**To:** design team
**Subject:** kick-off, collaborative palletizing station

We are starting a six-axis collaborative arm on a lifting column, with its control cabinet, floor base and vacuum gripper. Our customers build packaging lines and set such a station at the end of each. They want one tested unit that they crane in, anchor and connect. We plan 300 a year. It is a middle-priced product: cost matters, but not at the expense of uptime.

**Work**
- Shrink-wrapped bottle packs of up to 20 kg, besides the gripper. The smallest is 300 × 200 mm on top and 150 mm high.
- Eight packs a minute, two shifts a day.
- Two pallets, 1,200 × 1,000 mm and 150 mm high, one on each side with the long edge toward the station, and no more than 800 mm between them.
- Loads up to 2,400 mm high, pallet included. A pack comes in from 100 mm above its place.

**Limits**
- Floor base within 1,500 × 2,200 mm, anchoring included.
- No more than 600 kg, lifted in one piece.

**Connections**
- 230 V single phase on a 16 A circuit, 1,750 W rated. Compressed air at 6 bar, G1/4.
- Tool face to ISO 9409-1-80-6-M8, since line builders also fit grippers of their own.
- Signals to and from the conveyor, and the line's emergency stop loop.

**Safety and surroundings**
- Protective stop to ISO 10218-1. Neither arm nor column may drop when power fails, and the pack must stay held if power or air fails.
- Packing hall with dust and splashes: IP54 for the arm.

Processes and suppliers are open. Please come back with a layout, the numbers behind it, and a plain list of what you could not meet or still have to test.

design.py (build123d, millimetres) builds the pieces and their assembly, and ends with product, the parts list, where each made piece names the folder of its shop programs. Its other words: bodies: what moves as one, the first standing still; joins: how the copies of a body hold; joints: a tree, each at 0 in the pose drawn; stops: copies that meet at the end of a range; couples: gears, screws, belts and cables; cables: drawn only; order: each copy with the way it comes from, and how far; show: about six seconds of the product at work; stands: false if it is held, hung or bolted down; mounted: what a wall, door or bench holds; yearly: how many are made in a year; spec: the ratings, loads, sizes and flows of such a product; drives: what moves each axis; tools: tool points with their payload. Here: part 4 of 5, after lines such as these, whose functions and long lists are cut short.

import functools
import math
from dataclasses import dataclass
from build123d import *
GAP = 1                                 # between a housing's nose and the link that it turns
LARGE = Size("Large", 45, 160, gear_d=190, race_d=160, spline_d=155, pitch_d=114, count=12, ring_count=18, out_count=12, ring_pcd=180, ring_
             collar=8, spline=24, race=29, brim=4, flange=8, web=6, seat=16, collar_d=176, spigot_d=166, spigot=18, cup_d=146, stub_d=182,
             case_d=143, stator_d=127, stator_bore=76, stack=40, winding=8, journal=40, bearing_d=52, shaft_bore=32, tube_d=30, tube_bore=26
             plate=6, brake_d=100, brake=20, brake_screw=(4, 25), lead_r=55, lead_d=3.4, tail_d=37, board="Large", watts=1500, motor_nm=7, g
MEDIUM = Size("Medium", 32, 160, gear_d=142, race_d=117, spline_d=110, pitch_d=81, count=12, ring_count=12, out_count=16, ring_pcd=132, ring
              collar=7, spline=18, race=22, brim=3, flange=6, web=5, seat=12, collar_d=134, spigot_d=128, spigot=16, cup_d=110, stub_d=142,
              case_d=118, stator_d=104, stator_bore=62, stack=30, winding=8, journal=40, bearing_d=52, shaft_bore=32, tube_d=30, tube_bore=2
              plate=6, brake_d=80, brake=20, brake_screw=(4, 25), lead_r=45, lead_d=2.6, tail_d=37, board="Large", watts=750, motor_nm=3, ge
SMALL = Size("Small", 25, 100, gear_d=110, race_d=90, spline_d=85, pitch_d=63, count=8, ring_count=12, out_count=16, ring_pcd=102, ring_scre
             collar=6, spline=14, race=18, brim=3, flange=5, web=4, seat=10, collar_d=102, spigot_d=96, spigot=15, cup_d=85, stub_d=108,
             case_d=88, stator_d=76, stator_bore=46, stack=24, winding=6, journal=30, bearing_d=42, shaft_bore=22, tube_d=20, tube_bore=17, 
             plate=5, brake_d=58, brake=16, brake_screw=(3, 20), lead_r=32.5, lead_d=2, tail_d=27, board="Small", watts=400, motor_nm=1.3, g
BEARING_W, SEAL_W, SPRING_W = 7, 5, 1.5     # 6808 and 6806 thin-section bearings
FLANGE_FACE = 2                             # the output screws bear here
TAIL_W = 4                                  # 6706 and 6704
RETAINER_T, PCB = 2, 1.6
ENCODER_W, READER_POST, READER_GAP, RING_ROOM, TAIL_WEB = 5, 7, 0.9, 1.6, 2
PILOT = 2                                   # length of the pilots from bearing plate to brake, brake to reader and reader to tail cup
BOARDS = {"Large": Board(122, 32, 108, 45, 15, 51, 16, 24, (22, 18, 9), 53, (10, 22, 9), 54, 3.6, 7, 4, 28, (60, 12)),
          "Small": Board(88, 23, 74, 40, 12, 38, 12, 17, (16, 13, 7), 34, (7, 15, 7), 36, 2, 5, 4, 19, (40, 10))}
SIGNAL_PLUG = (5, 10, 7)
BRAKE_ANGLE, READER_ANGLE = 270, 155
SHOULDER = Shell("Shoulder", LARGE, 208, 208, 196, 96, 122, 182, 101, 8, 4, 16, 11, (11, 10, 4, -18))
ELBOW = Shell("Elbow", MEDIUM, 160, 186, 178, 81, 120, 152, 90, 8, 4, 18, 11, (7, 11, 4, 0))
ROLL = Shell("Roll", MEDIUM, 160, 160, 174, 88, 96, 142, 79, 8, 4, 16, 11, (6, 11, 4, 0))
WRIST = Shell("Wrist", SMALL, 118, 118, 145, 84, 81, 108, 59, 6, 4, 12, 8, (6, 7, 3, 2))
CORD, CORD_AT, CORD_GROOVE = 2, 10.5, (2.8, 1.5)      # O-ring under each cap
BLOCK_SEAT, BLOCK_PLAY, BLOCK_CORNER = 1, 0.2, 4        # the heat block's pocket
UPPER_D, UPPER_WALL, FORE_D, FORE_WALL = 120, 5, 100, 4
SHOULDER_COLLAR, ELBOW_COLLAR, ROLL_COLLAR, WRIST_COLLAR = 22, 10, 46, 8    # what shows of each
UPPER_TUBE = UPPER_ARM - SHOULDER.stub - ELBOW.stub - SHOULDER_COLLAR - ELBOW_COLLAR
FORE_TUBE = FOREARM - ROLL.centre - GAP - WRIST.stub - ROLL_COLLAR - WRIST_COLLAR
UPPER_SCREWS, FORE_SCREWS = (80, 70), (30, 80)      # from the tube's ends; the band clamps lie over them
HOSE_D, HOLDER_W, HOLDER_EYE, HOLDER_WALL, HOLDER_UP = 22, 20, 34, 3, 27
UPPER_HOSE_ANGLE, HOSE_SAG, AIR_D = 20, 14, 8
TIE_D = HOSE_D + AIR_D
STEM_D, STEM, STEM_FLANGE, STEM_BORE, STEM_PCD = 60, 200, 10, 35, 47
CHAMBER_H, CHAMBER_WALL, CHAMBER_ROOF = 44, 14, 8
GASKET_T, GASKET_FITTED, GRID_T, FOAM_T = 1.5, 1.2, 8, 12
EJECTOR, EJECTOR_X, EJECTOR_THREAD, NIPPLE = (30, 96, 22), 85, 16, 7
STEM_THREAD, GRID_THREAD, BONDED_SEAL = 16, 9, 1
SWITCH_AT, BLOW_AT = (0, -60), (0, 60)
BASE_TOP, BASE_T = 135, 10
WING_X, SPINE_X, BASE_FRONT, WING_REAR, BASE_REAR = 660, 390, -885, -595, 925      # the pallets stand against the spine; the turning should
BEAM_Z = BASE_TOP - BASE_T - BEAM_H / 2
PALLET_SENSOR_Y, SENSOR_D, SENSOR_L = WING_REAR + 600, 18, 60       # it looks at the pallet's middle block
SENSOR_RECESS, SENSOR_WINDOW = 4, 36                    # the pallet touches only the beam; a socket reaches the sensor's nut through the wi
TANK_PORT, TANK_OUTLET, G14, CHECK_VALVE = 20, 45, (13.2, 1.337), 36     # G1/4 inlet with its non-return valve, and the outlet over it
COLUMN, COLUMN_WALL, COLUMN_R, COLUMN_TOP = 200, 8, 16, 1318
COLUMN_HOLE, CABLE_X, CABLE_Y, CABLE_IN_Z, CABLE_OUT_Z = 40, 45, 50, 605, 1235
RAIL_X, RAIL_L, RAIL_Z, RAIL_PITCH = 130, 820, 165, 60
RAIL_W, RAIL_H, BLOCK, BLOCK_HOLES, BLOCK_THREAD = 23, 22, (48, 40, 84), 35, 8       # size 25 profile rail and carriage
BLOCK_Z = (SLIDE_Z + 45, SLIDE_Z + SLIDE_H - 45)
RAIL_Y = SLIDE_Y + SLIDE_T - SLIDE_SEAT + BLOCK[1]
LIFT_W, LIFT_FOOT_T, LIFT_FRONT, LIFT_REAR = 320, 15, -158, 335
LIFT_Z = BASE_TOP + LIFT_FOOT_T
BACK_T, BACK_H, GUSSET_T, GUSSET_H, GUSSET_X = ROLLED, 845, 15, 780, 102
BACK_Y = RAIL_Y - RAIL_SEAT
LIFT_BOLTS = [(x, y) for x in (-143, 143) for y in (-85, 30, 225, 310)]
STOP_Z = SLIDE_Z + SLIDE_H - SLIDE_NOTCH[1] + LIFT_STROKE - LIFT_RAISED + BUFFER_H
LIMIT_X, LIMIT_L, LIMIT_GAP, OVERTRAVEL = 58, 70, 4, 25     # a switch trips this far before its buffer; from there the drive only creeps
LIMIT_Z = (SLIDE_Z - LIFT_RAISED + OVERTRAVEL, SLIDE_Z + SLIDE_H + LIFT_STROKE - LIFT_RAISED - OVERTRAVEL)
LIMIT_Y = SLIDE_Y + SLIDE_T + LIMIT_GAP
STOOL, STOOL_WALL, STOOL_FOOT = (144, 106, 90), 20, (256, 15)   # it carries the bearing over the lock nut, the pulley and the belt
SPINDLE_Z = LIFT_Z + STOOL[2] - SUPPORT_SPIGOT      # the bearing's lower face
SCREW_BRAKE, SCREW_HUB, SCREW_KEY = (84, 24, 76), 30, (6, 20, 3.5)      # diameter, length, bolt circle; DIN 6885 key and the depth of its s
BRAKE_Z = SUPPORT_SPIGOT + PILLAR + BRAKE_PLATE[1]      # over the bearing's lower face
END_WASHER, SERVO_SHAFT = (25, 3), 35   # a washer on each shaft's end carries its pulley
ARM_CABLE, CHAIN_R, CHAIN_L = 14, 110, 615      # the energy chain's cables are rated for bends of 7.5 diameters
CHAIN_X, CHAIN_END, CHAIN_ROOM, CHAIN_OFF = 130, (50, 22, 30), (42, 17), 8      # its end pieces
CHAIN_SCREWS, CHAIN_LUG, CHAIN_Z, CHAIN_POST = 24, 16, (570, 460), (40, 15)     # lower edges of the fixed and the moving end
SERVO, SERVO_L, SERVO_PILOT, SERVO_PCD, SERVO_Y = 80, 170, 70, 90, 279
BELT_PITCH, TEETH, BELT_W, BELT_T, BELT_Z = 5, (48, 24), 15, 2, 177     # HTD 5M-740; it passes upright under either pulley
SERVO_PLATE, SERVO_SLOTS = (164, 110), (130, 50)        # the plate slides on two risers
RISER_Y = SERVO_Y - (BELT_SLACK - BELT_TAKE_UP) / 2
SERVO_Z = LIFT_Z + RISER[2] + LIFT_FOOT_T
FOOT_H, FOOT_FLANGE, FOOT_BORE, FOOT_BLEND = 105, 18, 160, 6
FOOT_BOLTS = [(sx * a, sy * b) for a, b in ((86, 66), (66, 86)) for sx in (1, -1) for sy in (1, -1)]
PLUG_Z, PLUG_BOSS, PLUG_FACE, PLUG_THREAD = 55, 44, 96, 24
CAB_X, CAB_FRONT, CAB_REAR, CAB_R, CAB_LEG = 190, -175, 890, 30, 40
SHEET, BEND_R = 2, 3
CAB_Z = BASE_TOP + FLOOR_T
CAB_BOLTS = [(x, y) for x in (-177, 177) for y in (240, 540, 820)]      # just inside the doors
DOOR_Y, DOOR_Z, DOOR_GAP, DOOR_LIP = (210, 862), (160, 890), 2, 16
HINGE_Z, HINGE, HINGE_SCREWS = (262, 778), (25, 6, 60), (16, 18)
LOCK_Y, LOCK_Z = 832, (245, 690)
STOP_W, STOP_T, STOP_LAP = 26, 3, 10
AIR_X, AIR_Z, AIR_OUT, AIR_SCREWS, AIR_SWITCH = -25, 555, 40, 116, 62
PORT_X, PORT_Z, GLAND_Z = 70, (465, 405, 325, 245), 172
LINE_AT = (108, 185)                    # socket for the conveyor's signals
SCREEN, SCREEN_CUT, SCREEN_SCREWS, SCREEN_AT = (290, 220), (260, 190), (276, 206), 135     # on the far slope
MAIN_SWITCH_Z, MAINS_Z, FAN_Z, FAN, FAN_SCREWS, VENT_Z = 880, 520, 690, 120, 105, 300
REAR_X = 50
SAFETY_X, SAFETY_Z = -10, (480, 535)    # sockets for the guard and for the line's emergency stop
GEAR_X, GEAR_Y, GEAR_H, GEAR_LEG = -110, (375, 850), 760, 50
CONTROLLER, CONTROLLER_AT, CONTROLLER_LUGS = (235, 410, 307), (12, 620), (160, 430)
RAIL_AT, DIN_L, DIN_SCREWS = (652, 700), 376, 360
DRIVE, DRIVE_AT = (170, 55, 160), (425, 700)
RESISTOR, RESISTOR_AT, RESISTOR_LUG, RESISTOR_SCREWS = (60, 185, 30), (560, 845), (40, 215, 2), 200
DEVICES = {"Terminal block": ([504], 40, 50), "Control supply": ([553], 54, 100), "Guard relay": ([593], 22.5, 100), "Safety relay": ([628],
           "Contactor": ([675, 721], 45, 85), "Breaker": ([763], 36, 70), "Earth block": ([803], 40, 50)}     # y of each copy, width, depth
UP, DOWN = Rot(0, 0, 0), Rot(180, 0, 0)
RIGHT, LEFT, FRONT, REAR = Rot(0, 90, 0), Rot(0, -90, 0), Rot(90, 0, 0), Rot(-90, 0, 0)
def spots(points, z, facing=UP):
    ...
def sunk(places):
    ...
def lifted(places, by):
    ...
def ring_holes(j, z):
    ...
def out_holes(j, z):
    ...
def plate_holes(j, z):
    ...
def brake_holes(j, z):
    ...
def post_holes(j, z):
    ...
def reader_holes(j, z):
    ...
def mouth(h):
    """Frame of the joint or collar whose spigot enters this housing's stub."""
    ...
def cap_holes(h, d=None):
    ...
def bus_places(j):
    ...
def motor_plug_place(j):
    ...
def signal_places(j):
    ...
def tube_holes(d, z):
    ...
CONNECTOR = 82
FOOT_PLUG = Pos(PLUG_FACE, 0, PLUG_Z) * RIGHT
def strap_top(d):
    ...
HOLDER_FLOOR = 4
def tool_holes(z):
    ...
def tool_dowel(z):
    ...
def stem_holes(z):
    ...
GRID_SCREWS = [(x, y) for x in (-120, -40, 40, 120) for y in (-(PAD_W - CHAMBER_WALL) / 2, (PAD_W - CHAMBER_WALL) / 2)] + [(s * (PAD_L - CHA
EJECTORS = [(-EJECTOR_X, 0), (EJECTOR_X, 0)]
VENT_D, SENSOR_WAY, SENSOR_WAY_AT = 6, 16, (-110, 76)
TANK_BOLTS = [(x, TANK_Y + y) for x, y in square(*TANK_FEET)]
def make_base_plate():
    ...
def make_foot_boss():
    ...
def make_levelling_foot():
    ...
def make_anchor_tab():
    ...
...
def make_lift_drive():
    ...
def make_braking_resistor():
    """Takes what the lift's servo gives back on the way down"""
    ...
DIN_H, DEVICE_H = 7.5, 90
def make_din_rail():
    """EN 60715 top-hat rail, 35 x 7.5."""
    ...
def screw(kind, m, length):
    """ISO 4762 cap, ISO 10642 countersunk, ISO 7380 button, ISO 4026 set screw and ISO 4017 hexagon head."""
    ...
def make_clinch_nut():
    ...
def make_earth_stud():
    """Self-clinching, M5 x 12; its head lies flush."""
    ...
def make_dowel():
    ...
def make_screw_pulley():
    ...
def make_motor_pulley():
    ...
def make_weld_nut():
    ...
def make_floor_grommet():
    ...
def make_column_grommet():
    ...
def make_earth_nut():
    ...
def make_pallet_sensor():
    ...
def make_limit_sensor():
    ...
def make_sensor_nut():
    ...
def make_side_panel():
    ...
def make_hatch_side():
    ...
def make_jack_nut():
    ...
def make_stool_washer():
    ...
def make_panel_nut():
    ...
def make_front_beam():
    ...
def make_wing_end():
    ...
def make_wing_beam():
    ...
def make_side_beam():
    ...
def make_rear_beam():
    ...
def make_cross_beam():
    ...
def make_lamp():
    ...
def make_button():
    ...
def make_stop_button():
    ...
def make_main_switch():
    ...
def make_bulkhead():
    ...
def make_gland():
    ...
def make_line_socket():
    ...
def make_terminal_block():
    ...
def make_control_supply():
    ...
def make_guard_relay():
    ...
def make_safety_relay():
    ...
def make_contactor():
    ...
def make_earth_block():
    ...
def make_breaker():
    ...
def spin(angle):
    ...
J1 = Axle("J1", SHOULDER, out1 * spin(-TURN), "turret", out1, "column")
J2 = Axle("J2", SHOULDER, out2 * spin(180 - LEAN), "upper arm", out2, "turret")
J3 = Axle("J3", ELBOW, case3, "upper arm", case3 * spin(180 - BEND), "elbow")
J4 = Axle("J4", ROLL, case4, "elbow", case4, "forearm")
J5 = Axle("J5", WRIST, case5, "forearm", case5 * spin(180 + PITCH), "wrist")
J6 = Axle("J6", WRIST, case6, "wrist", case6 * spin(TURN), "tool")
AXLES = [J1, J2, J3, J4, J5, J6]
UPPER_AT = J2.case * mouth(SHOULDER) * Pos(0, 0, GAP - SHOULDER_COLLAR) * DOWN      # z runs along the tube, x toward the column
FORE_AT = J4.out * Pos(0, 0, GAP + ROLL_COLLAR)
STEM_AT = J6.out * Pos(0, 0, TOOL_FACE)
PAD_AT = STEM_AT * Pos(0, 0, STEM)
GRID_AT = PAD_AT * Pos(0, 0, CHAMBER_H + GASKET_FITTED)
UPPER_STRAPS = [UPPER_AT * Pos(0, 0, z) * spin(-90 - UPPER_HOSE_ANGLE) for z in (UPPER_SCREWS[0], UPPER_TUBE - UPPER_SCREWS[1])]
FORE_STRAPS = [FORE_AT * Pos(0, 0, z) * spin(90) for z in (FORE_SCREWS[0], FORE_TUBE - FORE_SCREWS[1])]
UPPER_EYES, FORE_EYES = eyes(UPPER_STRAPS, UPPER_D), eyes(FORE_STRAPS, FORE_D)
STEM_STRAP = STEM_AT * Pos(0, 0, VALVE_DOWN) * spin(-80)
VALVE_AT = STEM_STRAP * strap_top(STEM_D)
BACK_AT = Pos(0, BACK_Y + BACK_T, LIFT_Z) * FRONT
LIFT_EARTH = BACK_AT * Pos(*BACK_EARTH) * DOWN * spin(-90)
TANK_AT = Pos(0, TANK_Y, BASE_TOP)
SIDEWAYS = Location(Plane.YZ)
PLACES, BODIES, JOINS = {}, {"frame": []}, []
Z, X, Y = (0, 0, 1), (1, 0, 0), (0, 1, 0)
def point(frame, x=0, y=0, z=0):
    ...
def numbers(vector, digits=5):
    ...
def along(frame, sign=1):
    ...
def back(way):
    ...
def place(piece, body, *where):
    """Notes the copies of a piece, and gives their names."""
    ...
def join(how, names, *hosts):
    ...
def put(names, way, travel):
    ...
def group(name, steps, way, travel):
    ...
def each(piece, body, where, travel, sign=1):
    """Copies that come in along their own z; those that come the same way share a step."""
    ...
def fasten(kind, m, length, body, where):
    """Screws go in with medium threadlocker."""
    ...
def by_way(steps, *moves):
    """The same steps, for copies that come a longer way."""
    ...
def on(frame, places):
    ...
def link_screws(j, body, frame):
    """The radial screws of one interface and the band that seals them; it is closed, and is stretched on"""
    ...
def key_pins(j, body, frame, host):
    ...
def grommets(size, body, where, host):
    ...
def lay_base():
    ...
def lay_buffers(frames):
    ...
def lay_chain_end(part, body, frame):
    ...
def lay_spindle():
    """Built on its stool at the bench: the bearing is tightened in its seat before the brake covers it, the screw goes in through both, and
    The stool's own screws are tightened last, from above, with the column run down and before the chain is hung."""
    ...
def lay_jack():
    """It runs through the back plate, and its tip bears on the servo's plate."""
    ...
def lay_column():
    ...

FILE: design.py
def lay_lift():
    foot = place("Lift foot", "frame", Pos(0, 0, BASE_TOP))
    gussets = place("Gusset", "frame", *[Pos(s * GUSSET_X - GUSSET_T / 2, BACK_Y + BACK_T, LIFT_Z) * SIDEWAYS for s in (-1, 1)])
    steps = [{"put": foot}, put(place("Back plate", "frame", BACK_AT), Z, 30), put(gussets, Y, 30), put(place("Chain post", "frame", POST_AT), Z, 30),
             *fasten("ISO10642", 8, 35, "frame", sunk(spots(FRAME_SCREWS, BASE_TOP, DOWN) + on(BACK_AT, spots(BACK_GUSSET_HOLES, BACK_T)))),
             *lay_buffers(on(Pos(0, 0, LIFT_Z), LOWER_BUFFERS))]
    rails = [Pos(s * RAIL_X, RAIL_Y, RAIL_Z) * FRONT for s in (-1, 1)]
    steps += [put(place("Rail", "frame", *rails), back(Y), 30)] + fasten("ISO4762", 6, 25, "frame", [rail * Pos(0, y, RAIL_H - RAIL_BORE) for rail in rails for y in RAIL_HOLES])
    for z in BLOCK_Z:
        steps.append(put(place("Carriage", "column", *[Pos(s * RAIL_X, RAIL_Y, z) * FRONT for s in (-1, 1)]), Z, RAIL_Z + RAIL_L + 50 - z))
    steps += lay_jack() + lay_spindle() + lay_column() + lay_chain_end("fixed", "frame", FIXED_END)
    block = Pos(0, BACK_Y, STOP_Z)
    steps += group("upper stop", [{"put": place("Stop block", "frame", block)}, *lay_buffers([block * STOP_BUFFER])], Z, 400)
    steps += fasten("ISO4762", 8, 35, "frame", on(BACK_AT, spots(BACK_STOP_HOLES, 0, DOWN)))
    steps += each("Limit sensor", "frame", on(BACK_AT, spots(BACK_LIMITS, BACK_Y + BACK_T - LIMIT_Y)), LIMIT_L, -1) + each("Sensor nut", "frame", on(BACK_AT, spots(BACK_LIMITS, 0, DOWN)), 25)
    steps += lay_lug("frame", LIFT_EARTH, 20) + fasten("ISO4762", 5, 12, "frame", lifted([LIFT_EARTH], WASHER_T + LUG_T))
    return group("lift", steps, Z, 60) + fasten("ISO4762", 10, 25, "frame", spots(LIFT_BOLTS, LIFT_Z)) + grommets("Floor", "frame", spots([SENSOR_WAY_AT], LIFT_Z), *foot)


def lay_pulley(piece, body, axis, bore):
    frame, end = axis * Pos(0, 0, BELT_Z), axis * Pos(0, 0, SHAFT_END) * DOWN
    return [put(place(piece, body, frame), back(Z), 45), *fasten("ISO4026", 5, 8, body, [frame * set_screw_place(bore, 8)]),
            *each("End washer", body, [end], 15), *fasten("ISO4762", 6, 16, body, lifted([end], END_WASHER[1]))]


def lay_lug(body, frame, travel):
    return each("Lock washer", body, [frame], travel) + each("Earth lug", body, lifted([frame], WASHER_T), travel)


def lay_servo():
    """The belt is changed with the column raised and the servo's plate slid forward: it drops off both pulleys, and is drawn out under them through the back plate's arch.
    Its spans and the jack screw lie open behind the hatch, the plate's screws behind the doors."""
    axis, servo = Pos(0, SERVO_Y), Pos(0, SERVO_Y, SERVO_Z)
    steps = [{"put": place("Servo case", "frame", servo) + place("Servo shaft", "lift motor", servo)}, *lay_pulley("Motor pulley", "lift motor", axis, PULLEY_SEAT[1]),
             put(place("Servo plate", "frame", servo * Pos(0, 0, -LIFT_FOOT_T)), back(Z), 50), *fasten("ISO4762", 5, 20, "frame", on(servo, servo_holes(SERVO_FLANGE)))]
    risers = each("Servo riser", "frame", spots([(s * SERVO_SLOTS[0] / 2, RISER_Y) for s in (-1, 1)], LIFT_Z), 20)
    belt = {"put": place("Belt", "frame", Pos(0, 0, BELT_Z)), "in_place": "wound"}     # it is endless, and is hooked on with the plate slid forward
    return risers + group("servo", steps, Z, 60) + [belt] + fasten("ISO4762", 10, 70, "frame", spots(SERVO_BOLTS, SERVO_Z))


def with_nuts(sheet, body, holes):
    """A sheet with clinch nuts pressed in behind its holes."""
    steps = each("Clinch nut", body, [p * Pos(0, 0, -SHEET) * DOWN for p in holes], 10)
    join("press", [name for step in steps for name in step["put"]], *sheet)
    return [{"put": sheet}, *steps]


def lay_earth(sheet, body, frame):
    """A stud of its own, on bare metal, with washer, lug and nut."""
    stud = join("press", place("Earth stud", body, frame * Pos(0, 0, -SHEET)), *sheet)
    return [put(stud, along(frame, -1), 15), *lay_lug(body, frame, 15), *each("Earth nut", body, lifted([frame], WASHER_T + LUG_T), 15)]


def panel_fittings(piece, where):
    steps = each(piece, "frame", where, 50)
    for p in where:     # the nuts come through the door, or at the front through the floor
        moves = [(0, 60, 0), (0, 0, -p.position.Z)] if p.position.Y < 0 else [numbers(Vector(100, 600, 800) - point(p, z=-50)), (300, 0, 0)]
        steps += by_way(each("Panel nut", "frame", [p * Pos(0, 0, -SHEET) * DOWN], 48), *moves)
    return steps


DOORS = {"right door": 1, "left door": -1}


def lock_place(side, z):
    return Location(Plane((side * CAB_X, LOCK_Y, z), x_dir=(0, 0, -side), z_dir=(side, 0, 0)))


def lay_door(body, side):
    flat = lambda y, z: Location(Plane((side * CAB_X, y, z), x_dir=Y, z_dir=(side, 0, 0)))
    hinges = [flat(HINGE_Y, z) for z in HINGE_Z]
    leaf = place(body.capitalize(), body, UP)
    steps = with_nuts(leaf, body, wall_holes(side, hinge_holes(1))) + lay_earth(leaf, body, door_earth(side))
    for k, z in enumerate(LOCK_Z):
        lock, cam = lock_place(side, z), f"{body} lock {k + 1}"
        steps += [put(place("Lock barrel", body, lock) + place("Lock spindle", cam, lock), along(lock), 30), *each("Panel nut", body, [lock * Pos(0, 0, -SHEET) * DOWN], 25),
                  put(place("Lock cam", cam, lock), along(lock, -1), 20), *fasten("ISO7380", 5, 6, cam, [lock * Pos(0, 0, -LOCK_DEEP - CAM_T - 0.1) * DOWN])]
    steps.append(put(place("Door leaf", body, *hinges) + place("Frame leaf", "frame", *hinges), (side, 0, 0), 20))
    leaf_screws = lambda way, owner: fasten("ISO10642", 4, 10, owner, sunk([flat(y, z) * Pos(0, 0, HINGE[1]) for y, z in hinge_holes(way)]))
    hooked = {"turn": {"at": [side * (CAB_X - SHEET), DOOR_Y[1], 0], "axis": [0, 0, side], "angle": 1.6}, "path": [[0, -15, 0], [side * 60, 0, 0]]}      # cams first, then the hinge side
    return [{"group": body, "steps": steps + leaf_screws(1, body)}, {"put": ["@" + body], **hooked}] + leaf_screws(-1, "frame")


def lay_cabinet():
    floor = place("Cabinet floor", "frame", Pos(0, 0, BASE_TOP))
    gear = join("weld", place("Gear plate", "frame", UP), *floor)
    sides = join("weld", place("Side panel", "frame", Pos(CAB_X - SHEET, 0, 0) * SIDEWAYS) + place("Hatch side", "frame", Pos(-CAB_X, 0, 0) * SIDEWAYS), *floor)      # TIG seams, ground flush
    front = join("weld", place("Front panel", "frame", UP), *floor, *sides)
    deck = join("weld", place("Deck", "frame", UP), *front, *sides)
    console = join("weld", place("Console", "frame", UP), *deck, *floor, *sides)
    stop = lambda x: Pos(x, DOOR_Y[1] - STOP_LAP + STOP_W / 2, sum(DOOR_Z) / 2) * SIDEWAYS
    stops = place("Door stop", "frame", stop(CAB_X - SHEET - STOP_T), stop(SHEET - CAB_X))
    steps = [{"put": floor}, *group("gear plate", with_nuts(gear, "frame", DIN_HOLES + DRIVE_HOLES + RESISTOR_SEATS) + lay_earth(gear, "frame", EARTH_AT), Z, 20)]
    for sheet, batten, side, holes in zip(sides, stops, (1, -1), (hinge_holes(-1), hinge_holes(-1) + HATCH_SCREWS)):
        steps += group(sheet.lower()[:-2], with_nuts([sheet], "frame", wall_holes(side, holes)) + [put(join("weld", [batten], sheet), (-side, 0, 0), 20)], Z, 20)
    steps += group("front panel", with_nuts(front, "frame", AIR_HOLES), back(Y), 20) + [put(deck, (0, -0.6, 0.8), 20)]
    steps += group("console", with_nuts(console, "frame", SCREEN_HOLES), (0, 0.6, 0.8), 20)
    steps += [put(place("DIN rail", "frame", DIN_AT) + place("Lift drive", "frame", DRIVE_PLACE), X, 330)] + fasten("ISO7380", 4, 6, "frame", lifted(DIN_HOLES, 1)) + fasten("ISO7380", 4, 8, "frame", lifted(DRIVE_HOLES, 4))
    steps += each("Braking resistor", "frame", [RESISTOR_PLACE], 120) + fasten("ISO7380", 4, 6, "frame", lifted(RESISTOR_SEATS, RESISTOR_LUG[2]))
    for name, (ys, _, _) in DEVICES.items():
        steps += [put(join("snap", place(name, "frame", DIN_AT * Pos(0, y - RAIL_AT[0], 0)), "DIN rail-1"), X, 330) for y in ys]
    steps += [put(place("Fan", "frame", FAN_AT * Pos(0, 0, -SHEET)), back(Y), 50)] + fasten("ISO7380", 4, 10, "frame", FAN_HOLES)
    steps += each("Touchscreen", "frame", [PANEL * Pos(0, SCREEN_AT, 0)], 50) + fasten("ISO7380", 4, 10, "frame", lifted(SCREEN_HOLES, BEZEL))
    for piece, where in (("Lamp", LAMPS), ("Button", BUTTONS[:3]), ("Stop button", BUTTONS[3:]), ("Main switch", [MAIN_SWITCH]), ("Gland", [MAINS, FRONT_PORTS[4]]), ("Bulkhead", FRONT_PORTS[:4]),
                         ("Line socket", [LINE_SOCKET]), ("Safety socket", SAFETY_SOCKETS)):
        steps += panel_fittings(piece, where)
    steps += each("Bridging plug", "frame", lifted(SAFETY_SOCKETS, SOCKET_H), 15)
    steps += each("Air unit", "frame", [Pos(AIR_X, CAB_FRONT, AIR_Z) * FRONT], 20) + fasten("ISO7380", 4, 6, "frame", lifted(AIR_HOLES, 2))
    steps = group("cabinet", steps, Z, COLUMN_TOP)
    for s in (1, -1):
        steps += by_way(fasten("ISO4762", 8, 16, "frame", spots([p for p in CAB_BOLTS if s * p[0] > 0], CAB_Z)), (0, 0, 30), (s * 100, 0, 0))
    steps += [{"put": place("Controller", "frame", Pos(*CONTROLLER_AT, CAB_Z)), "path": [[0, 0, 25], [350, 0, 0]]}]
    steps += by_way(fasten("ISO4762", 5, 8, "frame", spots(CONTROLLER_BOLTS, CAB_Z + 3)), (0, 0, 30), (350, 0, 0))
    steps += [put(place("Hatch", "frame", Pos(-CAB_X - SHEET, 0, 0) * SIDEWAYS), back(X), 20), *fasten("ISO7380", 4, 6, "frame", lifted(wall_holes(-1, HATCH_SCREWS), SHEET))]
    for body, side in DOORS.items():
        steps += lay_door(body, side)
    return steps + [put(place("Air tank", "frame", TANK_AT), Z, 20), *each("Check valve", "frame", [TANK_AT * TANK_INLET], 15)] + fasten("ISO4017", 8, 16, "frame", spots(TANK_BOLTS, BASE_TOP + 4))


def lay_joint(a):
    """One joint, built on the bench: motor, then gear and output from the front, then encoder, board and cap from the rear."""
    h, j, case, fixed, spinning = a.shell, a.shell.size, a.case, a.case_body, f"{a.name} rotor"
    b, front, rear = BOARDS[j.board], along(case), along(case, -1)
    own = lambda piece, body=fixed, frame=case: place(f"{j.name} {piece}", body, frame)
    shared = lambda piece, body=fixed, *frames: place(f"{j.board} {piece}", body, *(frames or [case]))
    bearing = lambda z: (shared("bearing outer ring", fixed, case * Pos(0, 0, z)), shared("bearing inner ring", spinning, case * Pos(0, 0, z)))
    stand = lambda z: case * Pos(0, 0, z)
    motor, shaft, plate = own("motor case"), own("rotor shaft", spinning), own("bearing plate")
    (outer, inner), (rear_outer, rear_inner) = bearing(j.z_lip), bearing(j.z_bearing - BEARING_W)
    snap = lambda piece, body, host: put(join("snap", shared(piece, body, stand(j.z_lip + BEARING_W)), *host), front, 70)
    join("press", inner + rear_inner, *shaft)
    steps = [{"put": motor}, put(outer + inner, front, 30), snap("bore ring", fixed, motor), put(join("glue", own("stator"), *motor), rear, 70)]
    steps += group(f"{a.name} shaft", [{"put": shaft}, put(join("glue", own("rotor", spinning), *shaft), front, 120), put(rear_outer + rear_inner, rear, 50)], rear, 130) + [snap("shaft ring", spinning, shaft)]
    steps += group(f"{a.name} plate", [{"put": plate}, put(shared("wave spring", fixed, stand(j.z_bearing - BEARING_W)), front, 15)], rear, 50)
    steps += fasten("ISO4762", 3, 12, fixed, on(case, plate_holes(j, j.z_plate)))
    steps += [put(join("press", shared("grease seal", fixed, stand(j.z_seal)), *motor), front, 60), put(own("brake magnet") + own("brake disc", spinning) + own("brake hub", spinning), rear, 35)]
    steps += fasten("ISO4762", *j.brake_screw, fixed, on(case, brake_holes(j, j.z_brake)))
    steps += [put(join("press", shared("motor encoder", spinning, stand(j.z_brake)), *shaft), rear, 15), put(shared("long standoff", fixed, *on(case, post_holes(j, j.z_plate))), rear, 10)]
    shell = place(f"{h.name} housing", fixed, case)
    steps = [{"put": shell}, *group(f"{a.name} motor", steps, front, h.length)]
    generator = join("glue", own("wave generator", spinning), *shaft)      # on its flat, with a retaining compound that lets go when warmed
    gear = own("flexspline") + own("outer race") + own("inner race", a.out_body, a.out) + own("circular spline", a.out_body, a.out) + generator
    steps += [put(gear, front, 75), *fasten("ISO4762", *j.ring_screw, fixed, on(case, ring_holes(j, j.z_race))), put(join("press", shared("tube seal", spinning, stand(j.z_tip + 0.5)), *generator), front, 25)]
    flange = own("output flange", a.out_body, a.out)
    tube = join("press", own("cable tube", a.out_body, a.out), *flange)
    steps += group(f"{a.name} output", [{"put": flange}, put(tube, rear, 15)], front, h.length) + fasten("ISO4762", *j.out_screw, a.out_body, on(a.out, out_holes(j, FLANGE_FACE)))
    steps += [put(join("press", own("nose seal"), *shell), front, 30), *key_pins(j, a.out_body, a.out, *flange), put(shared("encoder reader", fixed, stand(j.z_brake)), rear, 50),
              put(join("press", shared("output encoder", a.out_body, a.out * Pos(0, 0, j.z_ring)), *tube), rear, 50)]
    cup, seat = shared("tail cup", fixed, stand(j.z_cup)), Pos(0, 0, j.z_cup - TAIL_W)
    rings = join("press", shared("tail outer ring", fixed, case * seat), *cup) + shared("tail inner ring", a.out_body, a.out * seat)
    steps += group(f"{a.name} tail", [{"put": cup}, put(rings, front, 15)], rear, 50) + fasten("ISO4762", 3, 20, fixed, on(case, reader_holes(j, j.z_cup - TAIL_WEB)))
    board = place(f"{h.name if h is ROLL else j.board} drive board", fixed, stand(j.z_board) * DOWN)
    plugs = shared("bus plug", fixed, *on(case, bus_places(j))) + shared("motor plug", fixed, case * motor_plug_place(j)) + place("Signal plug", fixed, *on(case, signal_places(j)))
    steps += group(f"{a.name} board", [{"put": board}, put(join("solder", plugs, *board), rear, 10)], rear, 50)
    posts = on(case, post_holes(j, j.z_board - PCB))
    steps += [put(shared("short standoff", fixed, *posts[2:]), rear, 40), put(shared("cable retainer", fixed, stand(j.z_retainer) * DOWN), rear, 20)]
    steps += fasten("ISO4762", 3, 6, fixed, posts[:2] + lifted(posts[2:], b.spacer + RETAINER_T))
    cover = place(f"{h.name} cap", fixed, case)
    block = join("glue", place(f"{h.name} heat block", fixed, case * Pos(0, b.row, h.z_crown - BLOCK_SEAT)), *cover)
    pad = join("glue", shared("gap pad", fixed, case * Pos(0, b.row, j.z_board - PCB)), *block)
    seal = {"put": place(f"{h.name} cap ring", fixed, stand(CORD_AT - h.length)), "in_place": "opened"}        # stretched over the spigot
    steps += group(f"{a.name} cap", [{"put": cover}, put(block, front, 40), put(pad, front, 20), seal], rear, 45)
    return steps + fasten("ISO10642", 3, h.wall + 2, fixed, sunk(on(case, cap_holes(h))))


def lay_tube(name, body, frame, d, length, screws, collars):
    """collars: piece, place, and the size of its spigot if it has one."""
    tube = place(name, body, frame)
    steps = [{"put": tube}]
    for (piece, where, spigot), sign in zip(collars, (-1, 1)):
        sleeve = join("glue", place(piece, body, where), *tube)
        steps += [put(sleeve, along(frame, sign), 110), *(key_pins(spigot, body, where, *sleeve) if spigot else [])]
    return steps + fasten("ISO10642", 5, 10, body, sunk(on(frame, tube_holes(d, screws[0]) + tube_holes(d, length - screws[1]))))

def lay_arm():
    steps = [put(place("Foot", "column", Pos(0, 0, COLUMN_TOP)), Z, 20), *fasten("ISO4762", 10, 35, "column", spots(FOOT_BOLTS, COLUMN_TOP + FOOT_FLANGE - 2))]
    steps += each("Arm connector", "column", [Pos(0, 0, COLUMN_TOP) * FOOT_PLUG], 20)
    for a in (J1, J2):
        steps += group(a.name, lay_joint(a), along(a.out, -1), 30) + link_screws(LARGE, a.out_body, a.out)
    shoulder, elbow, wrist = J2.case * mouth(SHOULDER), J3.case * mouth(ELBOW), J5.case * mouth(WRIST)
    upper = lay_tube("Upper tube", "upper arm", UPPER_AT, UPPER_D, UPPER_TUBE, UPPER_SCREWS, [("Shoulder collar", shoulder, LARGE), ("Elbow collar", elbow, MEDIUM)])
    steps += group("upper tube", upper, along(UPPER_AT), 30) + link_screws(LARGE, "upper arm", shoulder)
    steps += group("J3", lay_joint(J3), along(elbow), 30) + link_screws(MEDIUM, "upper arm", elbow)
    roll = lay_joint(J4)
    fore = lay_tube("Forearm tube", "forearm", FORE_AT, FORE_D, FORE_TUBE, FORE_SCREWS, [("Roll collar", J4.out, None), ("Wrist collar", wrist, SMALL)])
    roll += group("forearm tube", fore, along(J4.out), 30) + link_screws(MEDIUM, "forearm", J4.out)
    steps += group("J4", roll, along(J3.out), 30) + link_screws(MEDIUM, "elbow", J3.out)
    steps += group("J5", lay_joint(J5), along(wrist), 30) + link_screws(SMALL, "forearm", wrist)
    steps += group("J6", lay_joint(J6), along(J5.out), 30) + link_screws(SMALL, "wrist", J5.out)
    steps += [put(place("Tool flange", "tool", J6.out), back(Z), 30)] + link_screws(SMALL, "tool", J6.out)
    for piece, body, tube, d, straps in (("Upper band clamp", "upper arm", "Upper tube-1", UPPER_D, UPPER_STRAPS), ("Forearm band clamp", "forearm", "Forearm tube-1", FORE_D, FORE_STRAPS)):
        seats = [s * strap_top(d) for s in straps]
        steps += [{"put": join("clamp", place(piece, body, *straps), tube), "in_place": "opened"}, *each("Hose holder", body, seats, 20), *fasten("ISO4762", 5, 10, body, lifted(seats, HOLDER_FLOOR))]
    return steps


def lay_gripper():
    steps = [put(join("press", place("Dowel", "tool", STEM_AT * tool_dowel(-12)[0]), "Tool flange-1"), back(Z), 20), put(place("Stem", "tool", STEM_AT), back(Z), 20)]
    steps += fasten("ISO4762", 8, 25, "tool", on(STEM_AT, tool_holes(STEM_FLANGE)))
    steps += [put(join("clamp", place("Stem band clamp", "tool", STEM_STRAP), "Stem-1"), back(Z), STEM), *each("Valve", "tool", [VALVE_AT], 20), *fasten("ISO4762", 5, 10, "tool", lifted([VALVE_AT], HOLDER_FLOOR))]
    roof = [{"put": place("Chamber", "tool", PAD_AT)}]
    for piece, where in (("Ejector", EJECTORS), ("Vacuum switch", [SWITCH_AT]), ("Blow-off fitting", [BLOW_AT])):
        roof += each(piece, "tool", on(PAD_AT, spots(where, 0, DOWN)), 20)
    holes = on(PAD_AT, stem_holes(CHAMBER_ROOF))
    steps += group("chamber", roof, back(Z), 20) + each("Bonded seal", "tool", holes, 50) + fasten("ISO4762", 6, 20, "tool", lifted(holes, BONDED_SEAL))
    steps += [put(place("Gasket", "tool", GRID_AT * Pos(0, 0, -(GASKET_T + GASKET_FITTED) / 2)), back(Z), 20), put(place("Grid plate", "tool", GRID_AT), back(Z), 20)]
    steps += fasten("ISO10642", 5, 16, "tool", sunk(on(GRID_AT, spots(GRID_SCREWS, GRID_T))))
    return steps + [put(join("glue", place("Foam pad", "tool", GRID_AT * Pos(0, 0, GRID_T)), "Grid plate-1"), back(Z), 20)]


ORDER = lay_base() + lay_lift() + lay_servo() + lay_cabinet() + lay_arm() + lay_gripper()


def cable(d, finish, through):
    return {"d": d, "finish": finish, "through": [[body, numbers(spot, 2), numbers(way.normalized(), 3)] for body, spot, way in through]}


def laid(d, finish, points):
    """A cable along straight runs between (body, point) corners, bent at a little over three diameters."""
    knots = [Vector(p) for _, p in points]
    ways = [(b - a).normalized() for a, b in zip(knots, knots[1:])]
    through = [(points[0][0], knots[0], ways[0])]
    for (body, _), corner, before, after in zip(points[1:], knots[1:], ways, ways[1:]):
        angle = before.get_angle(after)
        leg = 3.06 * d * math.tan(math.radians(angle) / 2)
        through += [(body, corner, after)] if angle < 6 else [(body, corner - before * leg, before), (body, corner + after * leg, after)]
    through.append((points[-1][0], knots[-1], ways[-1]))
    return cable(d, finish, [t for t, later in zip(through, through[1:]) if (t[1] - later[1]).length > 1.5] + through[-1:])


def draped(d, finish, points):
    """A free length through (body, point) or (body, point, direction)."""
    knots = [Vector(p[1]) for p in points]
    chords = [(b - a).normalized() for a, b in zip(knots, knots[1:])]
    smooth = [a + b for a, b in zip(chords[:1] + chords, chords + chords[-1:])]
    return cable(d, finish, [(p[0], knot, Vector(p[2]) if len(p) > 2 else way) for p, knot, way in zip(points, knots, smooth)])


def fixed(*points):
    return [("frame", p) for p in points]


RUN_X = {SHOULDER: 80, ELBOW: 72, ROLL: 67.5, WRIST: 49}        # where the harness passes beside the motor


def plug_level(j):
    return j.z_board - PCB - BOARDS[j.board].bus_plug[2] / 2


def through_tube(a, y):
    """From the output flange along the cable tube to the board."""
    j = a.shell.size
    return [(a.out_body, point(a.out, 0, y, FLANGE_FACE)), (a.case_body, point(a.case, 0, y, plug_level(j))), (a.case_body, point(a.case, -BOARDS[j.board].bus_r, y, plug_level(j)))]


def through_stub(a, y):
    """From the board past the motor, through the window into the stub."""
    h, j = a.shell, a.shell.size
    b = BOARDS[j.board]
    return [(a.case_body, point(a.case, x, y, z)) for x, z in ((b.bus_r + b.bus_plug[0], plug_level(j)), (RUN_X[h], plug_level(j)), (RUN_X[h], -h.centre))]


def harness():
    cables = []
    for kind, finish, y in (("power_d", "red rubber", 2), ("data_d", "yellow rubber", -3.7)):
        s = 0.8 * y
        inlet = [("column", (PLUG_FACE - 12, -y, COLUMN_TOP + PLUG_Z)), ("column", (0, -y, COLUMN_TOP + PLUG_Z))]
        hops = [(J1, inlet + through_tube(J1, y)), (J2, through_stub(J1, y) + through_tube(J2, y)), (J3, through_stub(J2, y) + through_stub(J3, -y)[::-1]),
                (J4, through_tube(J3, y)[::-1] + through_stub(J4, y)[::-1]), (J5, through_tube(J4, s)[::-1] + through_stub(J5, s)[::-1]), (J6, through_tube(J5, s)[::-1] + through_stub(J6, s)[::-1])]
        cables += [laid(getattr(BOARDS[a.shell.size.board], kind), finish, points) for a, points in hops]
    return cables + [lead for a in AXLES for lead in joint_leads(a)]


def joint_leads(a):
    """Motor, brake and encoder: round the board's rim, to their sockets on the cap's side."""
    j = a.shell.size
    b, z_reader = BOARDS[j.board], j.z_brake - READER_POST + PILOT

    def lead(d, finish, angle, side, r, plug, start):
        mouth_r, level = r + plug[0] / 2, j.z_board - PCB - plug[2] / 2 - 0.5
        run = max(b.d / 2 + min(4, 1 + d), mouth_r + 3.2 * d)
        return laid(d, finish, [(a.case_body, point(a.case * spin(angle), x or run, side, z)) for x, z in (*start, (None, level), (mouth_r, level))])

    phases = [lead(j.lead_d, "blue rubber", 90, k * (j.lead_d + 0.2), b.motor_r, b.motor_plug, [(j.lead_r, j.z_case + 4), (j.lead_r, j.z_plate - 10), (None, j.z_board + 10)]) for k in (-1, 0, 1)]
    return phases + [lead(2, "black rubber", BRAKE_ANGLE, 0, b.signal_r, SIGNAL_PLUG, [(j.brake_d / 2, j.z_plate - 5), (None, j.z_plate - 5)]),
                     lead(1, "white plastic", READER_ANGLE, 0, b.signal_r, SIGNAL_PLUG, [(j.reader_d / 2, z_reader), (None, z_reader)])]


def hose_way(e):
    """From the column over the arm to the gripper, e outside the hose's middle.
    As far as the first holder it is a free loop, over 1200 long; with J1 turned 150 degrees either way and the arm low it needs 1000 at most; its run at 155 has to be tested"""
    upper = lambda s, side, rear: point(UPPER_AT, -side, -rear, s - SHOULDER.stub - SHOULDER_COLLAR)
    fore = lambda s, side, out: point(FORE_AT, side, out, s - ROLL.centre - GAP - ROLL_COLLAR)
    span = lambda body, frames: [(body, point(frame, e - AIR_D / 2), along(frame)) for frame in frames]
    return [("column", (-CABLE_X, COLUMN / 2 - COLUMN_WALL, CABLE_OUT_Z - 4 + e), Y), ("column", (-60 + e, 255, CABLE_OUT_Z - 30 + e / 2)), ("column", (-75 + e, 390 + e / 2, CABLE_OUT_Z + 115)),
            ("column", (-110, 340 + e, CABLE_OUT_Z + 325 + e / 2)), ("turret", (10, 200, CABLE_OUT_Z + 385 + e)), ("upper arm", upper(70, -30, 150 + e)),
            *span("upper arm", UPPER_EYES), ("upper arm", upper(1030, -28, 215 + e)), ("upper arm", upper(1125 + e, -92, 190 + e / 2)),
            ("elbow", fore(-140 - e / 2, 24, 103 + e)), ("elbow", fore(-20, 0, 116 + e)), *span("forearm", FORE_EYES),
            ("forearm", fore(805, 25, 145 + e)), ("wrist", fore(875, 180, 140 + e)), ("wrist", point(J6.case, z=-45) + Vector(65, -115 - e, 0)), ("tool", point(VALVE_AT, 30, 0, 14 + e), point(VALVE_AT, -10, 8, -7) - VALVE_AT.position)]


FREE_TIES = (2, 4, 9, 12, 17)   # the points of the hose's way at which a tie holds the air tube: twice in the loop, twice over the elbow, and at the wrist


def valve_tube(d, port, way):
    """From a port under the valve straight down, and on along its way over the pad."""
    start, knots = point(VALVE_AT, -30, *port), [point(PAD_AT, *p) for p in way]
    return laid(d, "white plastic", [("tool", p) for p in (start, (start.X, start.Y, knots[0].Z), *knots)])


def dress_pack():
    """The hose, its air tube and the ties round both."""
    cables = [draped(HOSE_D, "black rubber", hose_way(0)), draped(AIR_D, "white plastic", hose_way(TIE_D / 2))]
    hose, air = (lead["through"] for lead in cables)
    ties = [("upper arm", UPPER_EYES[1]), ("forearm", FORE_EYES[1]), *((body, eye * Pos(0, 0, way * HOLDER_W)) for body, ends in (("upper arm", UPPER_EYES), ("forearm", FORE_EYES)) for eye, way in zip(ends[::2], (1, -1)))]
    for k in FREE_TIES:
        (body, spot, way), beside = hose[k], Vector(air[k][1])
        ties.append((body, Location(Plane(Vector(spot) + (beside - Vector(spot)).normalized() * AIR_D / 2, z_dir=way))))
    for body, frame in ties:
        loop = [frame * spin(angle) * Pos(TIE_D / 2 + 2, 0, 0) * REAR for angle in range(0, 361, 90)]
        cables.append(draped(4, "white plastic", [(body, p.position, along(p)) for p in loop]))
    dip, crest, level = -42, -95, -70
    for s, (x, _) in zip((-1, 1), EJECTORS):
        cables.append(valve_tube(AIR_D, (s * 8, 14), [(s * 60, -80, dip), (s * 60, -80, crest), (x, -25, crest), (x, -25, -EJECTOR[2] - 14)]))
    cables.append(valve_tube(6, (0, 6), [(38, -22, level), (34, 38, level), (*BLOW_AT, level), (*BLOW_AT, -20)]))
    cables.append(draped(3, "black rubber", [("tool", point(VALVE_AT, -30, 0, 24), back(Z)), ("tool", point(PAD_AT, *SWITCH_AT, -31), back(Z))]))
    return cables


def device_top(name, x=-75, dy=0, k=0):
    return (x, DEVICES[name][0][k] + dy, RAIL_AT[1] + DEVICE_H / 2)


def device_bottom(name, x=-75, dy=0, k=0):
    return (x, DEVICES[name][0][k] + dy, RAIL_AT[1] - DEVICE_H / 2)


def over(start, end, z):
    """Up or down to the level z, across, and on to the end."""
    return fixed(start, (*start[:2], z), (*end[:2], z), end)


LID_Z, CONTROLLER_FRONT, CONTROLLER_FLANK = CAB_Z + CONTROLLER[2], CONTROLLER_AT[1] - CONTROLLER[1] / 2, CONTROLLER_AT[0] + CONTROLLER[0] / 2
DRIVE_X, DRIVE_TOP, DRIVE_LOW = GEAR_X + 90, DRIVE_AT[1] + DRIVE[0] / 2, DRIVE_AT[1] - DRIVE[0] / 2
LOOP_Z = (sum(CHAIN_Z) + math.pi * CHAIN_R - CHAIN_L) / 2       # where the chain's bend begins and ends


def to_lid(start):
    return fixed(start, (*start[:2], LID_Z))


def chain_bend(x):
    """The lowest point of the chain's bend; it is drawn at one height, though it travels half as far as the lift"""
    return cable(0, "", [("frame", Vector(x, FIXED_Y + CHAIN_R, LOOP_Z - CHAIN_R), Vector(Y))])["through"]


def chained(d, finish, way, arch, lane, entry, x, top, end):
    """Along the way in the cabinet, up to an arch and down into its lane of the energy chain; from the chain into the column, up inside it at x and out at its rear."""
    lane += CHAIN_X
    first = laid(d, finish, fixed(*way[:-1]) + over(way[-1], (lane, FIXED_Y, LOOP_Z), arch))
    rise = [(lane, CHAIN_Y, LOOP_Z), (lane, CHAIN_Y, CHAIN_Z[1] + 40), (lane, CABLE_Y, CABLE_IN_Z - 50), (lane, CABLE_Y, CABLE_IN_Z + entry), (x, CABLE_Y, CABLE_IN_Z + entry), (x, CABLE_Y, top), (x, end, top)]
    return {**first, "through": first["through"] + chain_bend(lane) + laid(max(d, AIR_D), finish, [("column", p) for p in rise])["through"]}


def chain():
    """Between its end pieces the energy chain is drawn as its two side bands"""
    bands = []
    for x in (CHAIN_X + s * (CHAIN_END[0] / 2 - 2) for s in (-1, 1)):
        down = laid(4, "black plastic", fixed((x, FIXED_Y, CHAIN_Z[0]), (x, FIXED_Y, LOOP_Z)))
        up = laid(4, "black plastic", [("column", (x, CHAIN_Y, z)) for z in (LOOP_Z, CHAIN_Z[1])])
        bands.append({**down, "through": down["through"] + chain_bend(x) + up["through"]})
    return bands


def earth_wires():
    """Each has a terminal of its own on the earth block: mains cord, cabinet, lift frame, both doors, controller, lift drive and control supply."""
    main, lift = (point(frame, LUG_L, 0, WASHER_T + 3.7) for frame in (EARTH_AT, LIFT_EARTH))
    top, bottom = ([end("Earth block", -80, dy) for dy in (-15, -5, 5, 15)] for end in (device_top, device_bottom))
    ways = [fixed((REAR_X - 6, CAB_REAR - 12, MAINS_Z), (REAR_X - 6, 850, MAINS_Z), (REAR_X - 6, 850, 580), (*bottom[3][:2], 580), bottom[3]),
            fixed(bottom[2], (*bottom[2][:2], main.Z - 20), (main.X, main.Y, main.Z - 20), main), to_lid(bottom[1]),
            over(bottom[0], device_bottom("Control supply", -80, 15), 590), over(top[0], (DRIVE_X - 30, DRIVE_AT[0], DRIVE_TOP), 850), over(top[1], tuple(lift), 915)]
    cables = [laid(3, "green rubber", way) for way in ways]
    for (body, side), start, level in zip(DOORS.items(), top[2:], (925, 935)):
        door_lug = point(door_earth(side), LUG_L, 0, WASHER_T + 3.7)
        strap = laid(3, "green rubber", fixed(start, (*start[:2], level), (start[0], 350, level), (side * 150, 290, level), (side * 150, 290, 620)))
        strap["through"] += cable(3, "", [(body, door_lug + Vector(0, 0, 25), Vector(back(Z))), (body, door_lug, Vector(back(Z)))])["through"]
        cables.append(strap)
    return cables


def stop_circuit():
    """Mains through both contactors; a coil lead to each, their mirror contacts in series back to the relay; torque-off to the lift drive and, by the controller, to the arm."""
    relay, second = "Safety relay", device_top("Contactor", -55, k=1)
    return [laid(6, "brown rubber", over(device_bottom("Breaker"), device_bottom("Contactor", k=1), 625)),
            laid(6, "brown rubber", over(second, device_top("Contactor", -55), 775)),
            laid(6, "brown rubber", to_lid(device_bottom("Contactor", -55))),
            laid(6, "brown rubber", over(device_bottom("Contactor", -68), (DRIVE_X - 20, DRIVE_AT[0], DRIVE_LOW), 570)),
            *(laid(3, "blue rubber", over(device_top(relay, -95, dy), device_top("Contactor", -95, -12, k), level)) for k, dy, level in ((0, 15, 765), (1, 5, 780))),
            laid(2, "violet rubber", over(device_top(relay, -82, 15), device_top("Contactor", -82, -12), 760)),
            laid(2, "violet rubber", over(device_top("Contactor", -82, 12), device_top("Contactor", -82, -12, 1), 760)),
            laid(2, "violet rubber", over(device_top("Contactor", -82, 12, 1), device_top(relay, -82, 5), 775)),
            laid(4, "yellow rubber", over(device_top(relay, -35, -12), (DRIVE_X + 20, DRIVE_AT[0], DRIVE_TOP), 815)),
            laid(5, "yellow rubber", to_lid(device_bottom(relay, -45)))]


def line_circuit():
    """The guard's socket to its relay, and the stop loop's to the safety relay; the guard relay's supply, its contacts in the torque-off lines and its word to the controller; the conveyor's signals."""
    guard, relay, (x, z) = "Guard relay", "Safety relay", LINE_AT
    cables = [laid(5, "yellow rubber", fixed((SAFETY_X, CAB_REAR - SOCKET_TAIL, level), (SAFETY_X, end[1] + 40, level), (*end[:2], level), end))
              for level, end in zip(SAFETY_Z, (device_bottom(guard, -34), device_bottom(relay, -34, 14)))]
    return cables + [laid(3, "blue rubber", over(device_bottom("Terminal block", -72, 12), device_bottom(guard, -72, -5), 635)),
                     laid(3, "yellow rubber", over(device_top(guard, -70), device_top(relay, -70, -12), 765)),
                     laid(3, "grey rubber", to_lid(device_bottom(guard, -46))),
                     laid(5, "grey rubber", fixed((x, CAB_FRONT + SOCKET_TAIL, z), (x, -143, z), (183, -143, z), (183, 535, z), (CONTROLLER_FLANK, 535, z)))]


def lift_leads():
    drive_y, side = DRIVE_AT[0], -173
    brake = (-SCREW_BRAKE[0] / 2, 0, SPINDLE_Z + BRAKE_Z + 8)
    wall, low = -STOOL[0] / 2 - 3, LIFT_Z + STOOL_FOOT[1] + 3       # its lead follows the stool, clear of the lowered column
    cables = [laid(5, "grey rubber", to_lid((DRIVE_X + 30, drive_y, DRIVE_LOW))),
              laid(9, "orange rubber", over((DRIVE_X, drive_y, DRIVE_LOW), (0, SERVO_Y, SERVO_Z + SERVO_L), 520)),
              laid(5, "grey rubber", over((DRIVE_X + 15, drive_y, DRIVE_LOW), (15, SERVO_Y + 15, SERVO_Z + SERVO_L), 490)),
              laid(4, "orange rubber", fixed(brake, (wall, 0, brake[2]), (wall, 0, low), (side, 0, low), (side, 350, low), (-60, 350, low), (-60, 350, 500), (-60, drive_y, 500), (-60, drive_y, DRIVE_LOW)))]
    cord = point(RESISTOR_PLACE, -RESISTOR[0] / 4, RESISTOR[1] / 2, RESISTOR[2] / 2)       # the resistor's cord arches over the gear plate
    cables.append(laid(6, "white rubber", fixed(cord) + over((cord.X, drive_y, cord.Z), (DRIVE_X, drive_y, DRIVE_TOP), 955)))
    for z, level in zip(LIMIT_Z, (350, 400)):
        cables.append(laid(3, "black rubber", fixed((LIMIT_X, LIMIT_Y + LIMIT_L, z), (LIMIT_X, 202, z), (LIMIT_X, 202, level), (LIMIT_X, CONTROLLER_FRONT, level))))
    (x, y), tail = SENSOR_WAY_AT, SPINE_X - SENSOR_RECESS - SENSOR_L
    for s, level in ((1, 182), (-1, 176)):      # a pallet sensor comes out through its window, and its slack lead follows as far as the plug
        slack = [(s * tail, PALLET_SENSOR_Y, BEAM_Z), (s * 200, PALLET_SENSOR_Y, BEAM_Z), (s * 200, 200, BEAM_Z), (x + 2 * s, 200, BEAM_Z)]
        way = [*slack, (x + 2 * s, y, BEAM_Z), (x + 2 * s, y, level), (side, y, level), (side, 360, level), (-60, 360, level), (-60, CONTROLLER_FRONT, level)]
        cables.append(laid(3, "black rubber", fixed(*way)))
    return cables


def cabinet_cables():
    flank, wall, tail = CONTROLLER_FLANK, CAB_REAR, lambda frame, deep: point(frame, z=-deep)
    breaker = device_top("Breaker")
    cables = [laid(8, "black rubber", fixed((REAR_X, wall - 12, MAINS_Z), (REAR_X, 800, MAINS_Z), (REAR_X, 800, MAIN_SWITCH_Z - 5), (REAR_X, wall - 40, MAIN_SWITCH_Z - 5))),
              laid(6, "brown rubber", fixed((REAR_X, wall - 40, MAIN_SWITCH_Z + 5), (REAR_X, breaker[1], MAIN_SWITCH_Z + 5), (*breaker[:2], MAIN_SWITCH_Z + 5), breaker)),
              laid(4, "brown rubber", over(device_bottom("Breaker", -92), device_bottom("Control supply", -92), 605)),
              laid(3, "blue rubber", over(device_top("Control supply"), device_top("Terminal block"), 770)),
              laid(3, "blue rubber", over(device_bottom("Terminal block", -100, 12), device_bottom("Safety relay", -100), 620)),
              laid(4, "grey rubber", to_lid(device_bottom("Terminal block", -85))),
              *(laid(2, finish, fixed((x, wall - SHEET - FAN_DEEP, FAN_Z), (x, 815, FAN_Z), (x, 815, LID_Z))) for x, finish in ((REAR_X - 20, "red rubber"), (REAR_X - 16, "black rubber"))),
              laid(6, "grey rubber", fixed(tail(PANEL * Pos(60, SCREEN_AT), SCREEN_DEEP), tail(PANEL * Pos(60, SCREEN_AT), 90), (60, point(PANEL, 0, SCREEN_AT, -90).Y, LID_Z)))]
    for button, end in zip(BUTTONS, [device_top("Terminal block", -85, dy) for dy in (-12, -6, 6)] + [device_top("Safety relay", -50)]):
        cables.append(laid(3, "grey rubber", fixed(tail(button, 45 if button is BUTTONS[3] else 40), tail(button, 80), (*end[:2], 930), end)))
    for lamp, dy in zip(LAMPS, (-15, 15)):
        end = device_top("Terminal block", -95, dy)
        cables.append(laid(3, "grey rubber", fixed(tail(lamp, 25), tail(lamp, 200), (*end[:2], 930), end)))
    plug = (PLUG_FACE + CONNECTOR, 0, COLUMN_TOP + PLUG_Z)
    main = chained(ARM_CABLE, "black rubber", [(flank, 520, 200), (173, 520, 200), (173, -55, 200)], 680, 11, 7, CABLE_X, CABLE_OUT_Z, COLUMN / 2 + 5)
    main["through"] += draped(ARM_CABLE, "black rubber", [("column", (CABLE_X + 45, 150, CABLE_OUT_Z), X), ("column", (175, 65, CABLE_OUT_Z + 20)), ("column", (plug[0] + 45, 0, plug[2] - 45), Z), ("column", plug, back(X))])["through"]
    air = chained(AIR_D, "white plastic", [(PORT_X, CAB_FRONT + 18, PORT_Z[0]), (PORT_X, -130, PORT_Z[0])], 645, -11, -11, -CABLE_X, CABLE_OUT_Z + 11, COLUMN / 2 - COLUMN_WALL)
    tool = chained(5, "grey rubber", [(flank, 505, 178), (173, 505, 178), (173, -85, 178)], 625, -3, -4, 7 - CABLE_X, CABLE_OUT_Z - 4, COLUMN / 2 - 25)
    tool["through"] += draped(5, "grey rubber", hose_way(0))["through"][1:]      # runs on inside the hose
    unit_y, inlet = CAB_FRONT - AIR_OUT, TANK_AT * TANK_INLET
    switch = draped(4, "black rubber", [("frame", (AIR_X + AIR_SWITCH, unit_y, AIR_Z - 32), back(Z)), ("frame", (30, unit_y - 5, 400)), ("frame", (-20, -235, 215)), ("frame", (20, -250, GLAND_Z + 2), X),
                                        ("frame", (PORT_X, CAB_FRONT - 24, GLAND_Z), Y)])
    inside = laid(4, "black rubber", fixed((PORT_X, CAB_FRONT + 12, GLAND_Z), (PORT_X, -100, GLAND_Z), (180, -100, GLAND_Z - 8), (180, 490, GLAND_Z - 8), (flank, 490, GLAND_Z - 8)))
    return cables + [main, air, tool, switch, inside,
                     draped(AIR_D, "white plastic", [("frame", (AIR_X + 85, unit_y, AIR_Z), X), ("frame", (100, unit_y - 25, 490), back(Z)), ("frame", (45, -255, 320)), ("frame", point(inlet, z=CHECK_VALVE), back(Y))]),
                     draped(AIR_D, "white plastic", [("frame", point(inlet, y=-TANK_OUTLET), Y), ("frame", (30, -285, 350)), ("frame", (60, -250, 430)), ("frame", (PORT_X, CAB_FRONT - 18, PORT_Z[0]), Y)])]


def copies(piece, name):
    return [where * piece for where in PLACES[name]]


if __name__ == "__main__":
    assembly = Compound(children=[
        *copies(make_base_plate(), "Base plate"),  # Base plate
        *copies(make_foot_boss(), "Foot boss"),  # Foot boss
        *copies(make_front_beam(), "Front beam"),  # Front beam
        *copies(make_weld_nut(), "Weld nut"),  # Weld nut
        *copies(make_side_beam(), "Side beam"),  # Side beam
        *copies(make_rear_beam(), "Rear beam"),  # Rear beam
        *copies(make_cross_beam(), "Cross beam"),  # Cross beam
        *copies(make_wing_end(), "Wing end"),  # Wing end
        *copies(make_wing_beam(), "Wing beam"),  # Wing beam
        *copies(make_levelling_foot(), "Levelling foot"),  # Levelling foot
        *copies(screw("ISO4026", 16, 40), "Set screw M16x40"),  # Set screw M16x40
        *copies(make_pallet_sensor(), "Pallet sensor"),  # Pallet sensor
        *copies(make_sensor_nut(), "Sensor nut"),  # Sensor nut
        *copies(make_anchor_tab(), "Anchor tab"),  # Anchor tab
        *copies(screw("ISO4017", 10, 20), "Bolt M10x20"),  # Bolt M10x20
        *copies(make_lift_foot(), "Lift foot"),  # Lift foot
        *copies(make_gusset(), "Gusset"),  # Gusset
        *copies(make_back_plate(), "Back plate"),  # Back plate
        *copies(make_chain_post(), "Chain post"),  # Chain post
        *copies(screw("ISO10642", 8, 35), "Flat screw M8x35"),  # Flat screw M8x35
        *copies(make_energy_chain_moving_part(), "Energy chain moving part"),  # Energy chain moving part
        *copies(make_energy_chain_fixed_part(), "Energy chain fixed part"),  # Energy chain fixed part
        *copies(screw("ISO7380", 5, 16), "Button screw M5x16"),  # Button screw M5x16
        *copies(make_buffer(), "Buffer"),  # Buffer
        *copies(screw("ISO4762", 5, 12), "Cap screw M5x12"),  # Cap screw M5x12
        *copies(make_rail(), "Rail"),  # Rail
        *copies(screw("ISO4762", 6, 25), "Cap screw M6x25"),  # Cap screw M6x25
        *copies(make_carriage(), "Carriage"),  # Carriage
        *copies(screw("ISO4017", 10, 90), "Bolt M10x90"),  # Bolt M10x90
        *copies(make_jack_nut(), "Jack nut"),  # Jack nut
        *copies(make_bearing_stool(), "Bearing stool"),  # Bearing stool
        *copies(make_support_housing(), "Support housing"),  # Support housing
        *copies(make_support_ring(), "Support ring"),  # Support ring
        *copies(make_pillar(), "Pillar"),  # Pillar
        *copies(make_brake_plate(), "Brake plate"),  # Brake plate
        *copies(screw("ISO4762", 6, 20), "Cap screw M6x20"),  # Cap screw M6x20
        *copies(make_screw_brake_magnet(), "Screw brake magnet"),  # Screw brake magnet
        *copies(make_screw_brake_disc(), "Screw brake disc"),  # Screw brake disc
        *copies(make_screw_brake_hub(), "Screw brake hub"),  # Screw brake hub
        *copies(screw("ISO4762", 4, 30), "Cap screw M4x30"),  # Cap screw M4x30
        *copies(make_ball_screw(), "Ball screw"),  # Ball screw
        *copies(make_screw_key(), "Screw key"),  # Screw key
        *copies(make_ball_nut(), "Ball nut"),  # Ball nut
        *copies(make_lock_nut(), "Lock nut"),  # Lock nut
        *copies(screw("ISO4026", 5, 5), "Set screw M5x5"),  # Set screw M5x5
        *copies(make_screw_pulley(), "Screw pulley"),  # Screw pulley

        *copies(screw("ISO4026", 5, 8), "Set screw M5x8"),  # Set screw M5x8
        *copies(make_end_washer(), "End washer"),  # End washer
        *copies(screw("ISO4762", 6, 16), "Cap screw M6x16"),  # Cap screw M6x16
        *copies(make_stool_washer(), "Stool washer"),  # Stool washer
        *copies(screw("ISO4762", 8, 30), "Cap screw M8x30"),  # Cap screw M8x30
        *copies(make_column_tube(), "Column tube"),  # Column tube
        *copies(make_top_plate(), "Top plate"),  # Top plate
        *copies(make_dowel(), "Dowel"),  # Dowel
        *copies(make_slide_plate(), "Slide plate"),  # Slide plate
        *copies(make_nut_block(), "Nut block"),  # Nut block
        *copies(screw("ISO4762", 10, 40), "Cap screw M10x40"),  # Cap screw M10x40
        *copies(make_column_grommet(), "Column grommet"),  # Column grommet
        *copies(screw("ISO10642", 8, 30), "Flat screw M8x30"),  # Flat screw M8x30
        *copies(make_stop_block(), "Stop block"),  # Stop block
        *copies(screw("ISO4762", 8, 35), "Cap screw M8x35"),  # Cap screw M8x35
        *copies(make_limit_sensor(), "Limit sensor"),  # Limit sensor
        *copies(make_lock_washer(), "Lock washer"),  # Lock washer
        *copies(make_earth_lug(), "Earth lug"),  # Earth lug
        *copies(screw("ISO4762", 10, 25), "Cap screw M10x25"),  # Cap screw M10x25
        *copies(make_floor_grommet(), "Floor grommet"),  # Floor grommet
        *copies(make_servo_plate(), "Servo plate"),  # Servo plate
        *copies(make_servo_case(), "Servo case"),  # Servo case
        *copies(make_servo_shaft(), "Servo shaft"),  # Servo shaft
        *copies(screw("ISO4762", 5, 20), "Cap screw M5x20"),  # Cap screw M5x20
        *copies(make_motor_pulley(), "Motor pulley"),  # Motor pulley
        *copies(make_servo_riser(), "Servo riser"),  # Servo riser
        *copies(make_belt(), "Belt"),  # Belt
        *copies(screw("ISO4762", 10, 70), "Cap screw M10x70"),  # Cap screw M10x70
        *copies(make_cabinet_floor(), "Cabinet floor"),  # Cabinet floor
        *copies(make_gear_plate(), "Gear plate"),  # Gear plate
        *copies(make_side_panel(), "Side panel"),  # Side panel
        *copies(make_hatch_side(), "Hatch side"),  # Hatch side
        *copies(make_front_panel(), "Front panel"),  # Front panel
        *copies(make_deck(), "Deck"),  # Deck
        *copies(make_console(), "Console"),  # Console
        *copies(make_door_stop(), "Door stop"),  # Door stop
        *copies(make_clinch_nut(), "Clinch nut"),  # Clinch nut
        *copies(make_earth_stud(), "Earth stud"),  # Earth stud
        *copies(make_earth_nut(), "Earth nut"),  # Earth nut
        *copies(make_din_rail(), "DIN rail"),  # DIN rail
        *copies(make_lift_drive(), "Lift drive"),  # Lift drive
        *copies(make_braking_resistor(), "Braking resistor"),  # Braking resistor
        *copies(screw("ISO7380", 4, 6), "Button screw M4x6"),  # Button screw M4x6
        *copies(screw("ISO7380", 4, 8), "Button screw M4x8"),  # Button screw M4x8
        *copies(make_terminal_block(), "Terminal block"),  # Terminal block
        *copies(make_control_supply(), "Control supply"),  # Control supply
        *copies(make_guard_relay(), "Guard relay"),  # Guard relay
        *copies(make_safety_relay(), "Safety relay"),  # Safety relay
        *copies(make_contactor(), "Contactor"),  # Contactor
        *copies(make_breaker(), "Breaker"),  # Breaker
        *copies(make_earth_block(), "Earth block"),  # Earth block
        *copies(make_fan(), "Fan"),  # Fan
        *copies(screw("ISO7380", 4, 10), "Button screw M4x10"),  # Button screw M4x10
        *copies(make_touchscreen(), "Touchscreen"),  # Touchscreen
        *copies(make_lamp(), "Lamp"),  # Lamp
        *copies(make_panel_nut(), "Panel nut"),  # Panel nut
        *copies(make_button(), "Button"),  # Button
        *copies(make_stop_button(), "Stop button"),  # Stop button
        *copies(make_main_switch(), "Main switch"),  # Main switch
        *copies(make_gland(), "Gland"),  # Gland
        *copies(make_bulkhead(), "Bulkhead"),  # Bulkhead
        *copies(make_line_socket(), "Line socket"),  # Line socket
